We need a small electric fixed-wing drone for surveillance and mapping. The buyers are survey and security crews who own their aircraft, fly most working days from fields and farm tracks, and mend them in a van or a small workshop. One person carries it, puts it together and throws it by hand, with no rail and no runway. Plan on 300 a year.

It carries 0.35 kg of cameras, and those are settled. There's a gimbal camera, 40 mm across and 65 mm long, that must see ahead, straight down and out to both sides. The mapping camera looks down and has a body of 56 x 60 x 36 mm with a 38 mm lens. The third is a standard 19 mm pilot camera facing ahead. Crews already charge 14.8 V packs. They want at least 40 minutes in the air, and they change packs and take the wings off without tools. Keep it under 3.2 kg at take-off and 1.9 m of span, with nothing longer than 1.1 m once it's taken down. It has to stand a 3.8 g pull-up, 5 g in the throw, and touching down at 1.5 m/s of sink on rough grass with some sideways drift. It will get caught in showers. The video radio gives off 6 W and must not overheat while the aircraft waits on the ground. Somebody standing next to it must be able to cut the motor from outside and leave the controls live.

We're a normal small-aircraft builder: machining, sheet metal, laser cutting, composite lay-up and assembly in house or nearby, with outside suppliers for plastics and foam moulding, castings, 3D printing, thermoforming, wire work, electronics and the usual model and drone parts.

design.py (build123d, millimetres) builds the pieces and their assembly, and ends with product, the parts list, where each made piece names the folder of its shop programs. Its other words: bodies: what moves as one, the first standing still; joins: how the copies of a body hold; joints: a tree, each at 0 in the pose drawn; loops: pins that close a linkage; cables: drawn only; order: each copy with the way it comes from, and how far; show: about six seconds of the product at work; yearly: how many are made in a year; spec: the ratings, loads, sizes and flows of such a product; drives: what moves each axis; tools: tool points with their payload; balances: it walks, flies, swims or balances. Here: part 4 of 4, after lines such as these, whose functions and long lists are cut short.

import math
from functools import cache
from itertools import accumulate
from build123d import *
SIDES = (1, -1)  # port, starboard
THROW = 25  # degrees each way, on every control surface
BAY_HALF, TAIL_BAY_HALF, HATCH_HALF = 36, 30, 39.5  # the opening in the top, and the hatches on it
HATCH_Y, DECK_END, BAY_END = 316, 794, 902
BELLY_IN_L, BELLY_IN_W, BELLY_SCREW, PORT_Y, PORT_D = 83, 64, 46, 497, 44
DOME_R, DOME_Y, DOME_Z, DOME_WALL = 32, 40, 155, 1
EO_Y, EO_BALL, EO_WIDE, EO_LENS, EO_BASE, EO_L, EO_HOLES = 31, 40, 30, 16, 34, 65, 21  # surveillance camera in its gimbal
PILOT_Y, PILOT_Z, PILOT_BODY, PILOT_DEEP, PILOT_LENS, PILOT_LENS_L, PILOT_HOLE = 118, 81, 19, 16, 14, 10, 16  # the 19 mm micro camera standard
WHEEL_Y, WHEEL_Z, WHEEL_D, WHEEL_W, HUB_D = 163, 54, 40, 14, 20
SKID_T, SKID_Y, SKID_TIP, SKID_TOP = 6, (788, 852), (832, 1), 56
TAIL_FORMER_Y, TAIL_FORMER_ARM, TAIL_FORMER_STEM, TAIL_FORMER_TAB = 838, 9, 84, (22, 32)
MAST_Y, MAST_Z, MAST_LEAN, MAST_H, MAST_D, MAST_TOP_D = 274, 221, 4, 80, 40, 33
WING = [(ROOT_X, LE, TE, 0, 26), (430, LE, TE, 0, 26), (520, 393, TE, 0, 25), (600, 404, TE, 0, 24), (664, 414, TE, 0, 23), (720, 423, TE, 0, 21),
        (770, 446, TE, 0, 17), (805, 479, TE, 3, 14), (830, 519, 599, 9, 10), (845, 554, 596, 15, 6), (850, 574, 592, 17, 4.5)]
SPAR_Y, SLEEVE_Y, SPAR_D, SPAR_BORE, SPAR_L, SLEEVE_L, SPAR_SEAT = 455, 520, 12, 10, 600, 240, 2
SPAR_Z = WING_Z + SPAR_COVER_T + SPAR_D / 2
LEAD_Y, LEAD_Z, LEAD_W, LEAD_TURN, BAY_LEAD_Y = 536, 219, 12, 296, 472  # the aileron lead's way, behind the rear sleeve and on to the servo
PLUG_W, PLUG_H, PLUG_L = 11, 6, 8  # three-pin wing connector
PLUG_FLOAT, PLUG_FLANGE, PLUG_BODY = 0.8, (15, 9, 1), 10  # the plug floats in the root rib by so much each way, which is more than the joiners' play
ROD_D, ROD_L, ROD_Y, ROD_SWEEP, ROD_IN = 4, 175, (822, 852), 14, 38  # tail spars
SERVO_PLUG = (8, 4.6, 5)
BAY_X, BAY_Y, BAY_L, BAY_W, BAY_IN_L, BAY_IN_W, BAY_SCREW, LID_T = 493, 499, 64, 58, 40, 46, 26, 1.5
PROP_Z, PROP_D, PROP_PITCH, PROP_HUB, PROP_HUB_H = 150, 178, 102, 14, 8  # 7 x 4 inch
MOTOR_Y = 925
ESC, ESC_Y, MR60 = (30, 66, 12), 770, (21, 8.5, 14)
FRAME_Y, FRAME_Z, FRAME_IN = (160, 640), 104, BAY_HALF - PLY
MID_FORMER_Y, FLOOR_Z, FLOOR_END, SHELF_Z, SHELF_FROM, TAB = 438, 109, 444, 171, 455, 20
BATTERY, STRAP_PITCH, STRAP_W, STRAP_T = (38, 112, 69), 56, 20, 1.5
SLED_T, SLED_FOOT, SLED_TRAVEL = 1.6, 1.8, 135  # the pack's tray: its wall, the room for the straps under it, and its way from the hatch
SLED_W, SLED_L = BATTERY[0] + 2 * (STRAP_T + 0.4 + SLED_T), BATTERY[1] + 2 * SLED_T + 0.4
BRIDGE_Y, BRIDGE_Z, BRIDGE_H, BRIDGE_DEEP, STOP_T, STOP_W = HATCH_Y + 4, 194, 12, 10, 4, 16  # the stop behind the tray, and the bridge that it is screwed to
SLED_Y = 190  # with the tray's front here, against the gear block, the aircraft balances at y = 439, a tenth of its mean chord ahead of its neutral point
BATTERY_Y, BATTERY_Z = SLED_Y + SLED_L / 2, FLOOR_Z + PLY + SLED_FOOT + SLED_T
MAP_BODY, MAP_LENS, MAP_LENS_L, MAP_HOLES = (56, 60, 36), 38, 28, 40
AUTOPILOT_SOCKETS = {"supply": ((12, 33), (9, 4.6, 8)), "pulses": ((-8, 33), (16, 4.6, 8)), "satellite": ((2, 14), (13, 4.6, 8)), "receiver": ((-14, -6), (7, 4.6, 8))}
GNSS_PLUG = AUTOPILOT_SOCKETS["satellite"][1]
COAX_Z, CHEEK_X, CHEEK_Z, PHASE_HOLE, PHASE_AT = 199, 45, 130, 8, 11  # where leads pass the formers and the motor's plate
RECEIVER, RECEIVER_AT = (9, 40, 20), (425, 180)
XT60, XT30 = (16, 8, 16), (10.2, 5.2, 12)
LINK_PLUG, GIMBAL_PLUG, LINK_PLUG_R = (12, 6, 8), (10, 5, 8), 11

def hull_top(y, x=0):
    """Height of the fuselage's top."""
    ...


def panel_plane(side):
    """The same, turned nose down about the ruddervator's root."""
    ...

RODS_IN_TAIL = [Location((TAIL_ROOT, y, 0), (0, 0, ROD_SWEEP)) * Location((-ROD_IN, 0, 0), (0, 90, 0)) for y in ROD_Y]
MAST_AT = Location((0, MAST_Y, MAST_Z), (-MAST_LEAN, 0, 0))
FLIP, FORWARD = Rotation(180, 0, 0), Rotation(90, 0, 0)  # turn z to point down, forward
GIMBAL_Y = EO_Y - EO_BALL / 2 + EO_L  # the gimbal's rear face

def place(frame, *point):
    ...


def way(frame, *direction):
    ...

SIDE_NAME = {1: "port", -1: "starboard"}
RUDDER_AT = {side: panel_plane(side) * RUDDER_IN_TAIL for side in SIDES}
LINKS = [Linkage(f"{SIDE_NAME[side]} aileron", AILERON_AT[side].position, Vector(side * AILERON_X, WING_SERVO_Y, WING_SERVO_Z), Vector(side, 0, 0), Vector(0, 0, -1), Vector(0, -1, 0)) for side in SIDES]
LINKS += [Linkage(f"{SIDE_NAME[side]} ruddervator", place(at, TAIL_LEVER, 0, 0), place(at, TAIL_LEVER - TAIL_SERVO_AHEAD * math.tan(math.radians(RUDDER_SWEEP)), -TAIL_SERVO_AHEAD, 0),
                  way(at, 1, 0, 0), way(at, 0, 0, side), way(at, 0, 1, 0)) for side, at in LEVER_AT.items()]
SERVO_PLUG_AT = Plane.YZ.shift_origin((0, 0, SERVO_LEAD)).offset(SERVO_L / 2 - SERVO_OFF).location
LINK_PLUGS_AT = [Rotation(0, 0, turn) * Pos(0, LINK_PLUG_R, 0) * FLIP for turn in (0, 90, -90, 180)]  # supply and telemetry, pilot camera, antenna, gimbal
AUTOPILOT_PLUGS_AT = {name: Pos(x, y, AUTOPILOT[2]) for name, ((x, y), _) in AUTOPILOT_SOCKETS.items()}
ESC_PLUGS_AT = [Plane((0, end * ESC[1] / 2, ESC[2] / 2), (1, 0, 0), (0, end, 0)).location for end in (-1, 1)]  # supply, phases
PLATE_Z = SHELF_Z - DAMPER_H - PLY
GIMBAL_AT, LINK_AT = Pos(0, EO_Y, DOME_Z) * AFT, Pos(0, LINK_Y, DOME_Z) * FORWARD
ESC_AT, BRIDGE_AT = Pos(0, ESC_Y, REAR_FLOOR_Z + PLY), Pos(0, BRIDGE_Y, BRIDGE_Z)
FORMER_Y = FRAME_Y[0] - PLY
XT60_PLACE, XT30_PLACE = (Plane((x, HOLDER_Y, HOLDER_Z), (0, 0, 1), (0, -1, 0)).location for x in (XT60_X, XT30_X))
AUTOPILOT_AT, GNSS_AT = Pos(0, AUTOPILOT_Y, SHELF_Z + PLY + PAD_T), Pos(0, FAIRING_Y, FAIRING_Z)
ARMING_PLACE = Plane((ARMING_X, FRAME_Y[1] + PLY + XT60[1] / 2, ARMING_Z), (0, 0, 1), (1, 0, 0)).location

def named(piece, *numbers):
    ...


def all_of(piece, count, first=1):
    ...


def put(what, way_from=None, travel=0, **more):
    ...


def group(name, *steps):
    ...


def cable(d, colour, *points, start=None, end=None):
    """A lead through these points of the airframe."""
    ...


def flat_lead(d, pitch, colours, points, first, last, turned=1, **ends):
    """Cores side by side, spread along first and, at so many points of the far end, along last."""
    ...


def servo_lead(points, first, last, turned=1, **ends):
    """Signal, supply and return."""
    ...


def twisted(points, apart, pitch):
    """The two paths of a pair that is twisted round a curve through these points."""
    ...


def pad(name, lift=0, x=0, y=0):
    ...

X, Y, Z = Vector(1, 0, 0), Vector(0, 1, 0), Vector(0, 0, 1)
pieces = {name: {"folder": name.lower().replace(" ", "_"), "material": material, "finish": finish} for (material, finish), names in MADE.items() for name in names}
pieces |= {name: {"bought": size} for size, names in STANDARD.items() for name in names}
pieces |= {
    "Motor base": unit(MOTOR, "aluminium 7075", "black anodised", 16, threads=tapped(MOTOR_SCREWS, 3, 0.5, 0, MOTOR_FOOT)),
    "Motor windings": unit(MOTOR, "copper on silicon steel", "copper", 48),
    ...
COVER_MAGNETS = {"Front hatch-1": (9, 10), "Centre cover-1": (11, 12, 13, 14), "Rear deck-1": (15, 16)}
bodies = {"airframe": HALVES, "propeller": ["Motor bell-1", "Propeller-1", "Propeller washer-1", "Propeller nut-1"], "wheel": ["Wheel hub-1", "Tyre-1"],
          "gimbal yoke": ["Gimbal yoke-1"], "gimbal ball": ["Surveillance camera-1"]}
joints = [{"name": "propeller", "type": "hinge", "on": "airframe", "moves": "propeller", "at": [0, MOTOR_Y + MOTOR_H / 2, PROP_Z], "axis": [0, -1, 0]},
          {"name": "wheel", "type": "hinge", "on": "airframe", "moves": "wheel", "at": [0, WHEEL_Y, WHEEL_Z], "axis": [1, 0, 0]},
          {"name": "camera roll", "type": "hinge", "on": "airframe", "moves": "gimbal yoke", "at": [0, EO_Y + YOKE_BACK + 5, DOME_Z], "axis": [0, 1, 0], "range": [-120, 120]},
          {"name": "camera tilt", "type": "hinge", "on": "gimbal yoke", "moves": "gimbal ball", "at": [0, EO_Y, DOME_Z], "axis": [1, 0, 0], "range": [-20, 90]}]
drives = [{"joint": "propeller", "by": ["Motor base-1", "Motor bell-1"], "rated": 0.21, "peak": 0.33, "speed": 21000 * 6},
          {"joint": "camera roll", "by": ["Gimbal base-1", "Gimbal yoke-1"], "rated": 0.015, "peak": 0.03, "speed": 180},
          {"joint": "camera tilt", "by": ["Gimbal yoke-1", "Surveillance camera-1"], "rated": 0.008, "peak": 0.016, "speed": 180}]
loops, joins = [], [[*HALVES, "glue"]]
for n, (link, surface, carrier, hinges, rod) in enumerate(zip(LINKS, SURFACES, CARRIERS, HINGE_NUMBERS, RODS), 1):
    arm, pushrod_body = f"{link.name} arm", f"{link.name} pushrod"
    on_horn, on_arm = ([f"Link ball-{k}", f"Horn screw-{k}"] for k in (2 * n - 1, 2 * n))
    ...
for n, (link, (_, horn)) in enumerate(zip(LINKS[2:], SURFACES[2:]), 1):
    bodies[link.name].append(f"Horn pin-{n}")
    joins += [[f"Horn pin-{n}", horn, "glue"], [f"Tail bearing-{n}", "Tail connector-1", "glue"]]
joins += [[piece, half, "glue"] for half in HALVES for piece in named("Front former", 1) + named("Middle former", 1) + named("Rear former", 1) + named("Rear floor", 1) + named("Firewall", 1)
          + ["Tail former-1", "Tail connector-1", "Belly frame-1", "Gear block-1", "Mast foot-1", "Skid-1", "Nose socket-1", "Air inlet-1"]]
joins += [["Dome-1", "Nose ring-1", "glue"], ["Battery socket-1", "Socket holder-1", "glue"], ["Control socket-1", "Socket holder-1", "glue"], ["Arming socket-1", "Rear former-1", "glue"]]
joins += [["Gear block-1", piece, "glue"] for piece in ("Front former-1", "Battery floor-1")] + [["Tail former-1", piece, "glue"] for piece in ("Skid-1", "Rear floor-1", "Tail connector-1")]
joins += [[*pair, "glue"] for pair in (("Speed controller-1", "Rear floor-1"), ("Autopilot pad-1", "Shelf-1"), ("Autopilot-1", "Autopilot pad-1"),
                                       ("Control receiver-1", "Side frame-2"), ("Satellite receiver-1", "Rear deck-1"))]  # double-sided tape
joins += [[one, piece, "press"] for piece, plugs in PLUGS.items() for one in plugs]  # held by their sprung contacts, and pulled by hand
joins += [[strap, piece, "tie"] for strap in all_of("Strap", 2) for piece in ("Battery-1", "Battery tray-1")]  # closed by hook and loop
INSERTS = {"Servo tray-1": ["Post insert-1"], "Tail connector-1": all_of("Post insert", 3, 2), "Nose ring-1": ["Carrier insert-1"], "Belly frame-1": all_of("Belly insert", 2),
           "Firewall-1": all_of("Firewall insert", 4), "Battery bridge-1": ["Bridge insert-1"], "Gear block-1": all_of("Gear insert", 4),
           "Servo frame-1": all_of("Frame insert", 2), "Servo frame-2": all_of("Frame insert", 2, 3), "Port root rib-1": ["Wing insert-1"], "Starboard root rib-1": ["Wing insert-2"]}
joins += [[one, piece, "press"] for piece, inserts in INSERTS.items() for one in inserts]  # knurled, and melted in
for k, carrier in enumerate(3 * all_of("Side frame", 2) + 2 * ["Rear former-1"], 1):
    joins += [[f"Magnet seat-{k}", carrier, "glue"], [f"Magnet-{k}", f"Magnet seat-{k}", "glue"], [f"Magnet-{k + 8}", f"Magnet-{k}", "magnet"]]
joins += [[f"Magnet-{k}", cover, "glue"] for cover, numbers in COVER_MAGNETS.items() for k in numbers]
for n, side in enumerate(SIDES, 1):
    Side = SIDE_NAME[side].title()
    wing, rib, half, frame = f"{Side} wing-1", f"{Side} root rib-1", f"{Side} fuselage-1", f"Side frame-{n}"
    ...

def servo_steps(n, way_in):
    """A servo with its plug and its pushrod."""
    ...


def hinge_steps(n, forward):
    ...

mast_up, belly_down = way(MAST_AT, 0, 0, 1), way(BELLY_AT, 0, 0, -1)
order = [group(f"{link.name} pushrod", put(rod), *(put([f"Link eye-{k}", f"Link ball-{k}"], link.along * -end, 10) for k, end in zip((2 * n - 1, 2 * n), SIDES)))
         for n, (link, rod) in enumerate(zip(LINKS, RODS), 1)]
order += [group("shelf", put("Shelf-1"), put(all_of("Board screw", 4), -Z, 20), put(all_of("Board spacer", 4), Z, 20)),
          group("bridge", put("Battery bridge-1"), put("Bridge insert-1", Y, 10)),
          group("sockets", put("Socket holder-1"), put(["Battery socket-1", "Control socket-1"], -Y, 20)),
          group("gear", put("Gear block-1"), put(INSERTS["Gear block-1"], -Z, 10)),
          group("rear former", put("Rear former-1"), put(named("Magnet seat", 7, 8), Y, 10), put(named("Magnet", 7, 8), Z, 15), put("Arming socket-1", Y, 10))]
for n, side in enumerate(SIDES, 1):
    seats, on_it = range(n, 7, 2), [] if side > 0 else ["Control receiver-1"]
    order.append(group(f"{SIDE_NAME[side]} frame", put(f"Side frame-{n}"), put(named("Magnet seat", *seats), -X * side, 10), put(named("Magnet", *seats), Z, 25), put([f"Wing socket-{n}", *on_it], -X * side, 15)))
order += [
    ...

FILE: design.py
    group("tail servos", put("Servo tray-1"), put(INSERTS["Servo tray-1"], Z, 10), *servo_steps(3, LINKS[2].axis), *servo_steps(4, LINKS[3].axis)),
    put("@tail servos", path=[[0, -25, 0], [0, 0, 70]]), put("Tray screw-1", Z, 20),
]
for n, side in enumerate(SIDES, 1):
    name, Side, out, inboard = SIDE_NAME[side], SIDE_NAME[side].title(), X * side, -LINKS[n + 1].axis
    along_spars = way(panel_plane(side) * RODS_IN_TAIL[0], 0, 0, 1)
    order += [
        group(f"{name} ruddervator", put(f"Ruddervator-{n}"), put(f"{Side} tail horn-1", inboard, 30), put(f"Horn pin-{n}", inboard, 15), *hinge_steps(n + 2, way(RUDDER_AT[side], 0, -1, 0))),
        # the spars lie in the mould, and the panel is foamed round them
        group(f"{name} tail", put(f"Tail panel-{n}"), put(named("Tail spar", 2 * n - 1, 2 * n), -along_spars, ROD_L), put(f"@{name} ruddervator", way(RUDDER_AT[side], 0, 1, 0), 25),
              put(f"Tail bearing-{n}", inboard, 10)),
        put(f"@{name} tail", along_spars, 80), put(f"Horn screw-{2 * n + 3}", -inboard, 30), put(f"{Side} flank cover-1", out, 15),
        group(f"{name} aileron", put(f"Aileron-{n}"), *hinge_steps(n, -Y)),
        # the wing's lead is laid under the spar cover, with slack to reach the servo outside its bay; the horn is glued in as the servo's cover goes on
        group(f"{name} servo", put(f"Servo cover-{n}"), *servo_steps(n, Z), put(f"Aileron horn-{n}", out, 15), put(f"Horn screw-{2 * n - 1}", out, 10)),
        group(f"{name} servo frame", put(f"Servo frame-{n}"), put(named("Frame insert", 2 * n - 1, 2 * n), -Z, 10)),
        # each stop goes in from the outer end, against a gauge, so that no glue touches the joiner's seat
        group(f"{name} spar", put(f"Wing spar-{n}"), put(f"Joiner stop-{n}", out, 380)),
        group(f"{name} sleeve", put(f"Rear sleeve-{n}"), put(f"Joiner stop-{n + 2}", out, 15)),
        group(f"{name} rib", put(f"{Side} root rib-1"), put(f"Wing insert-{n}", -out, 10), put(f"Wing plug-{n}", -out, 15)),
        group(f"{name} wing", put(f"{Side} wing-1"), put(f"@{name} spar", -Z, 25), put(f"@{name} sleeve", -Z, 25), put(f"@{name} rib", -out, 20), put(f"Spar cover-{n}", -Z, 10), put(f"@{name} servo frame", -Z, 15),
              put(f"@{name} aileron", Y, 75), put(f"@{name} servo", -Z, 25), put(named("Cover screw", 2 * n - 1, 2 * n), -Z, 15)),
    ]
order += [
    put(all_of("Joiner", 2), X, 340), put("@port wing", X, 240), put("@starboard wing", -X, 240),
    *(put(f"Wing screw-{n}", path=[[-12 * side, 0, 0], [0, 0, 30]]) for n, side in enumerate(SIDES, 1)),
    group("pack", put("Battery tray-1"), put("Battery-1", Z, 75), put(all_of("Strap", 2), in_place="tied")),
    put("@pack", path=[[0, SLED_TRAVEL, 0], [0, 0, 140]]), put("Battery stop-1", path=[[0, 55, 0], [0, 0, 60]]), put("Battery screw-1", path=[[0, 12, 0], [0, 0, 45]]),
    *(put(part, path=[[0, -10, 0], [0, 0, 50]]) for part in ("Control plug-1", "Battery plug-1")),
    group("deck", put("Rear deck-1"), put(named("Magnet", *COVER_MAGNETS["Rear deck-1"]), -Z, 15), put("Satellite receiver-1", Z, 10), put("Receiver fairing-1", Z, 20), put(all_of("Fairing screw", 2), -Z, 20),
          put("Satellite plug-2", -Z, 15)),  # its lead's loop lets the deck stand 200 mm clear while it is plugged in or pulled
    group("centre cover", put("Centre cover-1"), put(named("Magnet", *COVER_MAGNETS["Centre cover-1"]), -Z, 20)),
    group("front hatch", put("Front hatch-1"), put(named("Magnet", *COVER_MAGNETS["Front hatch-1"]), -Z, 10)),
    put("@deck", Z, 50), put("Deck screw-1", Z, 20), put("Scoop-1", Z, 60), put(all_of("Scoop screw", 2), Z, 35),
    put("@front hatch", turn={"at": [0, HATCH_Y, hull_top(HATCH_Y)], "axis": [1, 0, 0], "angle": 20}, path=[[0, 4, 0], [0, 0, 40]]), put("@centre cover", Z, 30),
    put("Propeller-1", Y, 25), put("Propeller washer-1", Y, 15), put("Propeller nut-1", Y, 15), put("Arming plug-1", X, 15),
]

# Drive rail, 14.8 V, 60 A, behind the pack's protection: XT60 plug (under the centre cover), twisted 12 AWG pair, arming plug, XT60 plug, speed controller (60 A), MR60 plug,
# three 16 AWG phases to the motor (33 A at launch, 9 A in cruise). The arming plug is the stop: it goes in last, from outside, and pulling it cuts the motor alone.
# Control rail, 14.8 V, from the pack's own 10 A outlet, which stays on if the drive's protection trips: XT30 plug, 18 AWG pair, power board (3 A at most). From the board:
# - a 6 V, 3 A servo rail for each side, with a 1.5 A fuse and a three-wire lead to each of its two servos (0.8 A at stall), those in the wings through the plugs at the roots;
# - the 5 V, 3 A computer rail: only the autopilot, which feeds both receivers;
# - behind a 1.5 A fuse, the data link (0.8 A in all), which runs its own fan whenever it is live, feeds and steers the gimbal and its two motors, and takes the gimbal's video, the pilot camera and the antenna;
# - behind a 1 A fuse, the mapping camera.
# The board hands on the autopilot's pulses to servos and speed controller, its telemetry to the link, and its shutter line to the mapping camera, whose exposure line comes back for the geotag.
# The autopilot also stops the motor when disarmed, and on the kill channel of the control receiver.
battery_end, link_back = BATTERY_Y + BATTERY[1] / 2, [place(LINK_AT * at, 0, 0, LINK_PLUG[2]) for at in LINK_PLUGS_AT]
on_autopilot = lambda name, lift=0, x=0, y=0: place(AUTOPILOT_AT * AUTOPILOT_PLUGS_AT[name], x, y, AUTOPILOT_SOCKETS[name][1][2] + lift)
on_plug = lambda at, size, pole, end: place(at, pole * (size[0] / 2 - size[1] / 2 - 0.2), 0, end * size[2])  # end: 1 the plug's back, -1 the socket's
drive_at, motor_at = (ESC_AT * at for at in ESC_PLUGS_AT)
in_cheek = twisted([(14, 482, 200), (26, 498, 196), (39, 512, 190), (CHEEK_X + 1, 532, 176), (CHEEK_X + 1, 565, 153), (CHEEK_X - 1, 605, CHEEK_Z + 2), (CHEEK_X - 1, FRAME_Y[1] + 6, CHEEK_Z)], 3.7, 60)
cables = [
    cable(3.5, "red", on_plug(XT60_PLACE, XT60, 1, -1), *in_cheek[0], (40, 671, 132), (22, 680, 136), (10, 662, 147), (22, 647, 156), on_plug(ARMING_PLACE, XT60, -1, -1), start=Y, end=X),
    cable(3.5, "red", on_plug(ARMING_PLACE, XT60, 1, -1), (24, 650, 158.5), (12, 659, 153), (10, 677, 142), (-2, 689, 131), (-1, 705, 125), on_plug(drive_at, XT60, -1, 1), start=-X, end=Y),
    cable(3.5, "black", on_plug(XT60_PLACE, XT60, -1, -1), *in_cheek[1], (41, 663, 129), (30, 671, 136), (15, 672, 137), (5, 679, 133), (3, 695, 130), (1, 708, 131), on_plug(drive_at, XT60, 1, 1), start=Y, end=Y),
]
for pole, colour in ((1, "red"), (-1, "black")):
    cables += [cable(3.5, colour, (14, battery_end, 160 + 3 * pole), (21, 350, 168 + 3 * pole), (15, 400, 194 + 3.8 * pole), on_plug(XT60_PLACE, XT60, pole, 1), start=Y, end=Y),
               cable(2, colour, (-14, battery_end, 172 + 2 * pole), (-19, 350, 180 + 2 * pole), (-15, 400, 197 + 2 * pole), on_plug(XT30_PLACE, XT30, pole, 1), start=Y, end=Y),
               cable(2, colour, on_plug(XT30_PLACE, XT30, pole, -1), (-4, 488, 201 + 2 * pole), (18, 514, 202 + 2 * pole), (26, 548, 203 + 2 * pole), pad("supply", 19 + 2 * pole, y=-14), pad("supply", y=2 * pole), start=Y, end=-Z)]
for k, (u, v) in enumerate(((-1.65, 0.45), (0.45, -1.65), (1.2, 1.2)), -1):
    cables.append(cable(2.8, "black", place(motor_at, 6 * k, 0, MR60[2]), (-4 + 5 * k, TAIL_FORMER_Y + 2, 137), (6 + 4 * k, 890, 139 + v), (PHASE_AT + u, MOTOR_Y - 12, PROP_Z - PHASE_AT + v),
                        (PHASE_AT + u, MOTOR_Y + 2, PROP_Z - PHASE_AT + v), start=Y, end=Y))
cables += [
    cable(1.5, "white", pad("throttle"), pad("throttle", 9, y=10), (-3, 680, 165), (-12, 715, 135), place(drive_at, -11.5, 0, 0), start=Z, end=Y),
    cable(2, "red", pad("autopilot"), pad("autopilot", 20, y=-8), on_autopilot("supply", 8, y=9), on_autopilot("supply"), start=Z, end=-Z),
    cable(3, "yellow", pad("pulses"), pad("pulses", 22, y=-7), on_autopilot("pulses", 11, y=12), on_autopilot("pulses"), start=Z, end=-Z),
    # the satellite receiver's lead has a plug at each end, and lies in a service loop under the deck
    cable(2, "grey", place(GNSS_AT * FLIP, 0, 0, GNSS_PLUG[2]), (3, 728, 187), (18, 742, 186), (33, 724, 186), (20, 704, 187), (-15, 705, 187), (-33, 688, 187), (-16, 672, 187), (3, 660, 188), (6, 635, 192),
          (4, 590, 198), (2, 556, 209), on_autopilot("satellite", 11, y=12), on_autopilot("satellite"), start=-Z, end=-Z),
    cable(1.5, "grey", (RECEIVER[0] / 2 - FRAME_IN, RECEIVER_AT[0] + RECEIVER[1] / 2, RECEIVER_AT[1]), (-28, 458, 185), (-24, 478, 198), on_autopilot("receiver", 8, -3, -8), on_autopilot("receiver"), start=Y, end=-Z),
    # the gimbal's lead leaves its flank, and runs slack along the carrier and round a loop to its plug; a 28 AWG core to each pin: 12 V, return, commands, replies, video, video return
    *flat_lead(0.8, 1.25, ("red", "black", "white", "orange", "yellow", "grey"),
               [(EO_BASE / 2, GIMBAL_Y - 3, DOME_Z), (24, GIMBAL_Y + 4, DOME_Z), (24.5, 100, DOME_Z + 3), (24, 122, DOME_Z - 3), (22, 146, DOME_Z - 7), (11, 161, DOME_Z - 11), (1, 153, DOME_Z - 11), link_back[3]],
               Z, X, start=X, end=-Y),
    cable(2.5, "grey", (-10, PORT_Y + MAP_BODY[1] / 2, 140), (-14, 600, 148), (-18, 644, 159), (-19, 660, 174), (-19, 645, 188), pad("camera", 13, 5, 11), pad("camera"), start=Y, end=-Z),
    # these three have a loop each, long enough for the nose to come right out
    cable(2.5, "red", pad("link"), pad("link", 14, -8, -4), (-CHEEK_X, 575, 190), (-CHEEK_X - 3, 500, 183), (-CHEEK_X - 3, MID_FORMER_Y, 180), (-CHEEK_X - 1, 300, 180), (-CHEEK_X - 1, FORMER_Y, 180),
          (-43, 138, 160), (-39, 128, 128), (-26, 136, 113), (-21, 150, 132), (-21, 163, 152), (-11, 170, 165), (0, 160, 166), link_back[0], start=Z, end=-Y),
    cable(2, "brown", place(MAST_AT, 0, 0, -10), (4, MAST_Y - 16, COAX_Z), (12, 210, COAX_Z), (18, FORMER_Y, COAX_Z), (34, 141, 184), (43, 132, 155), (38, 130, 124), (25, 140, 116),
          (22, 153, 134), (21, 166, 149), (13, 163, 155), link_back[2], start=-mast_up, end=-Y),
    cable(2, "grey", (0, PILOT_Y + 9, PILOT_Z + PILOT_BODY / 2), (-2, PILOT_Y + 6, 108), (-22, 114, 120), (-36, 108, 145), (-34, 116, 174), (-29, 136, 178), (-23, 153, 172), (-17, 163, 159),
          link_back[1], start=Z, end=-Y),
    # the cord by which the tray is pulled back under the hatch
    cable(2.5, "orange", *((x, battery_end + y, BATTERY_Z + z) for x, y, z in ((3.5, 1, 30), (5, 50, 38), (9, 74, 51), (-4, 88, 57), (-17, 74, 51), (-8, 50, 38), (-3.5, 1, 30))), start=Y, end=-Y),
]
for side, wing_link, tail_link in zip(SIDES, LINKS[:2], LINKS[2:]):
    lead = lambda link, out=0: place(link.case * SERVO_PLUG_AT, 0, 0, SERVO_PLUG[2] + out)
    slack = [(LEAD_TURN - 30, LEAD_Y), (LEAD_TURN - 12, LEAD_Y), (LEAD_TURN + 13, 522), (322, 478), (345, 474), (358, 513), (382, 517), (396, 480), (425, BAY_LEAD_Y), (BAY_X - 40, BAY_LEAD_Y), (BAY_X - 19, BAY_LEAD_Y + 1)]
    in_wing = [*((side * x, y, LEAD_Z + (y < 500) * 1.5) for x, y in ((BAY_HALF + PLUG_BODY, LEAD_Y), *slack)), lead(wing_link)]
    to_root = [pad(wing_link.name), pad(wing_link.name, 19, -8 * side, -12), (side * 16, 556, 209), (side * 15, 543, 216), (side * (BAY_HALF - PLUG_L), LEAD_Y, LEAD_Z)]
    to_tail = [pad(tail_link.name), pad(tail_link.name, 9, y=10), (side * 18, 720, 155), (side * 24, 775, 142), (side * 23, 802, 143), lead(tail_link, 6) + Vector(side * 2, 0, -4), lead(tail_link)]
    cables += servo_lead(to_root, X, Y * side, start=Z, end=X * side) + servo_lead(in_wing, Z, Z, start=X * side, end=Y) + servo_lead(to_tail, X, tail_link.axis * side, 3, start=Z, end=way(tail_link.case, -1, 0, 0))

roll = lambda a: {"port aileron servo": a, "starboard aileron servo": a}
tail = lambda port, starboard: {"port ruddervator servo": port, "starboard ruddervator servo": -starboard}
product = {
    "name": "Fixed-wing surveillance UAV",
    "yearly": 300,
    "pieces": pieces,
    "bodies": bodies,
    "joins": joins,
    "joints": joints,
    "loops": loops,
    "drives": drives,
    "tools": [{"on": "Camera plate-1", "at": [0, PORT_Y, PLATE_Z - MAP_BODY[2]], "payload_kg": 0.35}],
    "balances": True,  # it flies; on the ground it rests on wheel, skid and one wing tip
    "cables": cables,
    "order": order,
    "show": [{"move": {"propeller": 540, **roll(THROW), "camera tilt": 40}, "seconds": 1, "steady": True},
             {"move": {"propeller": 1440, **roll(-THROW), "camera tilt": 80}, "seconds": 1.2, "steady": True},
             {"move": {"propeller": 2340, **roll(0), **tail(THROW, THROW), "camera roll": 70}, "seconds": 1, "steady": True},
             {"move": {"propeller": 3240, **tail(-THROW, -THROW), "camera roll": 0}, "seconds": 1, "steady": True},
             {"move": {"propeller": 4140, **tail(THROW, -THROW), "camera roll": -70}, "seconds": 1, "steady": True},
             {"move": {"propeller": 5040, "wheel": 360, **tail(0, 0), "camera roll": 0, "camera tilt": 0}, "seconds": 1, "steady": True}],
    "spec": {"size": [2 * WING[-1][0], None, None], "volts": 14.8,
             # a pull-up at 3.8 g, less the wing's own weight; the wheel at a sink of 1.5 m/s, and in side drift; the skid's share of a 4 g landing, with drift; and the pack in a throw at 5 g
             "loads": [{"on": "Wing spar-1", "newtons": 45, "way": [0, 0, 1], "at": [400, SPAR_Y, SPAR_Z]}, {"on": "Wheel fork-1", "newtons": 380, "way": [0, 0, 1], "at": [0, WHEEL_Y, WHEEL_Z]},
                       {"on": "Wheel fork-1", "newtons": 135, "way": [1, 0, 2], "at": [0, WHEEL_Y, WHEEL_Z]}, {"on": "Skid-1", "newtons": 50, "way": [1, 0, 2], "at": [0, *SKID_TIP]},
                       {"on": "Battery stop-1", "newtons": 30, "way": [0, 1, 0], "at": [0, SLED_Y + SLED_L, BRIDGE_Z - BRIDGE_H]}],
             "grams": 2800},
}
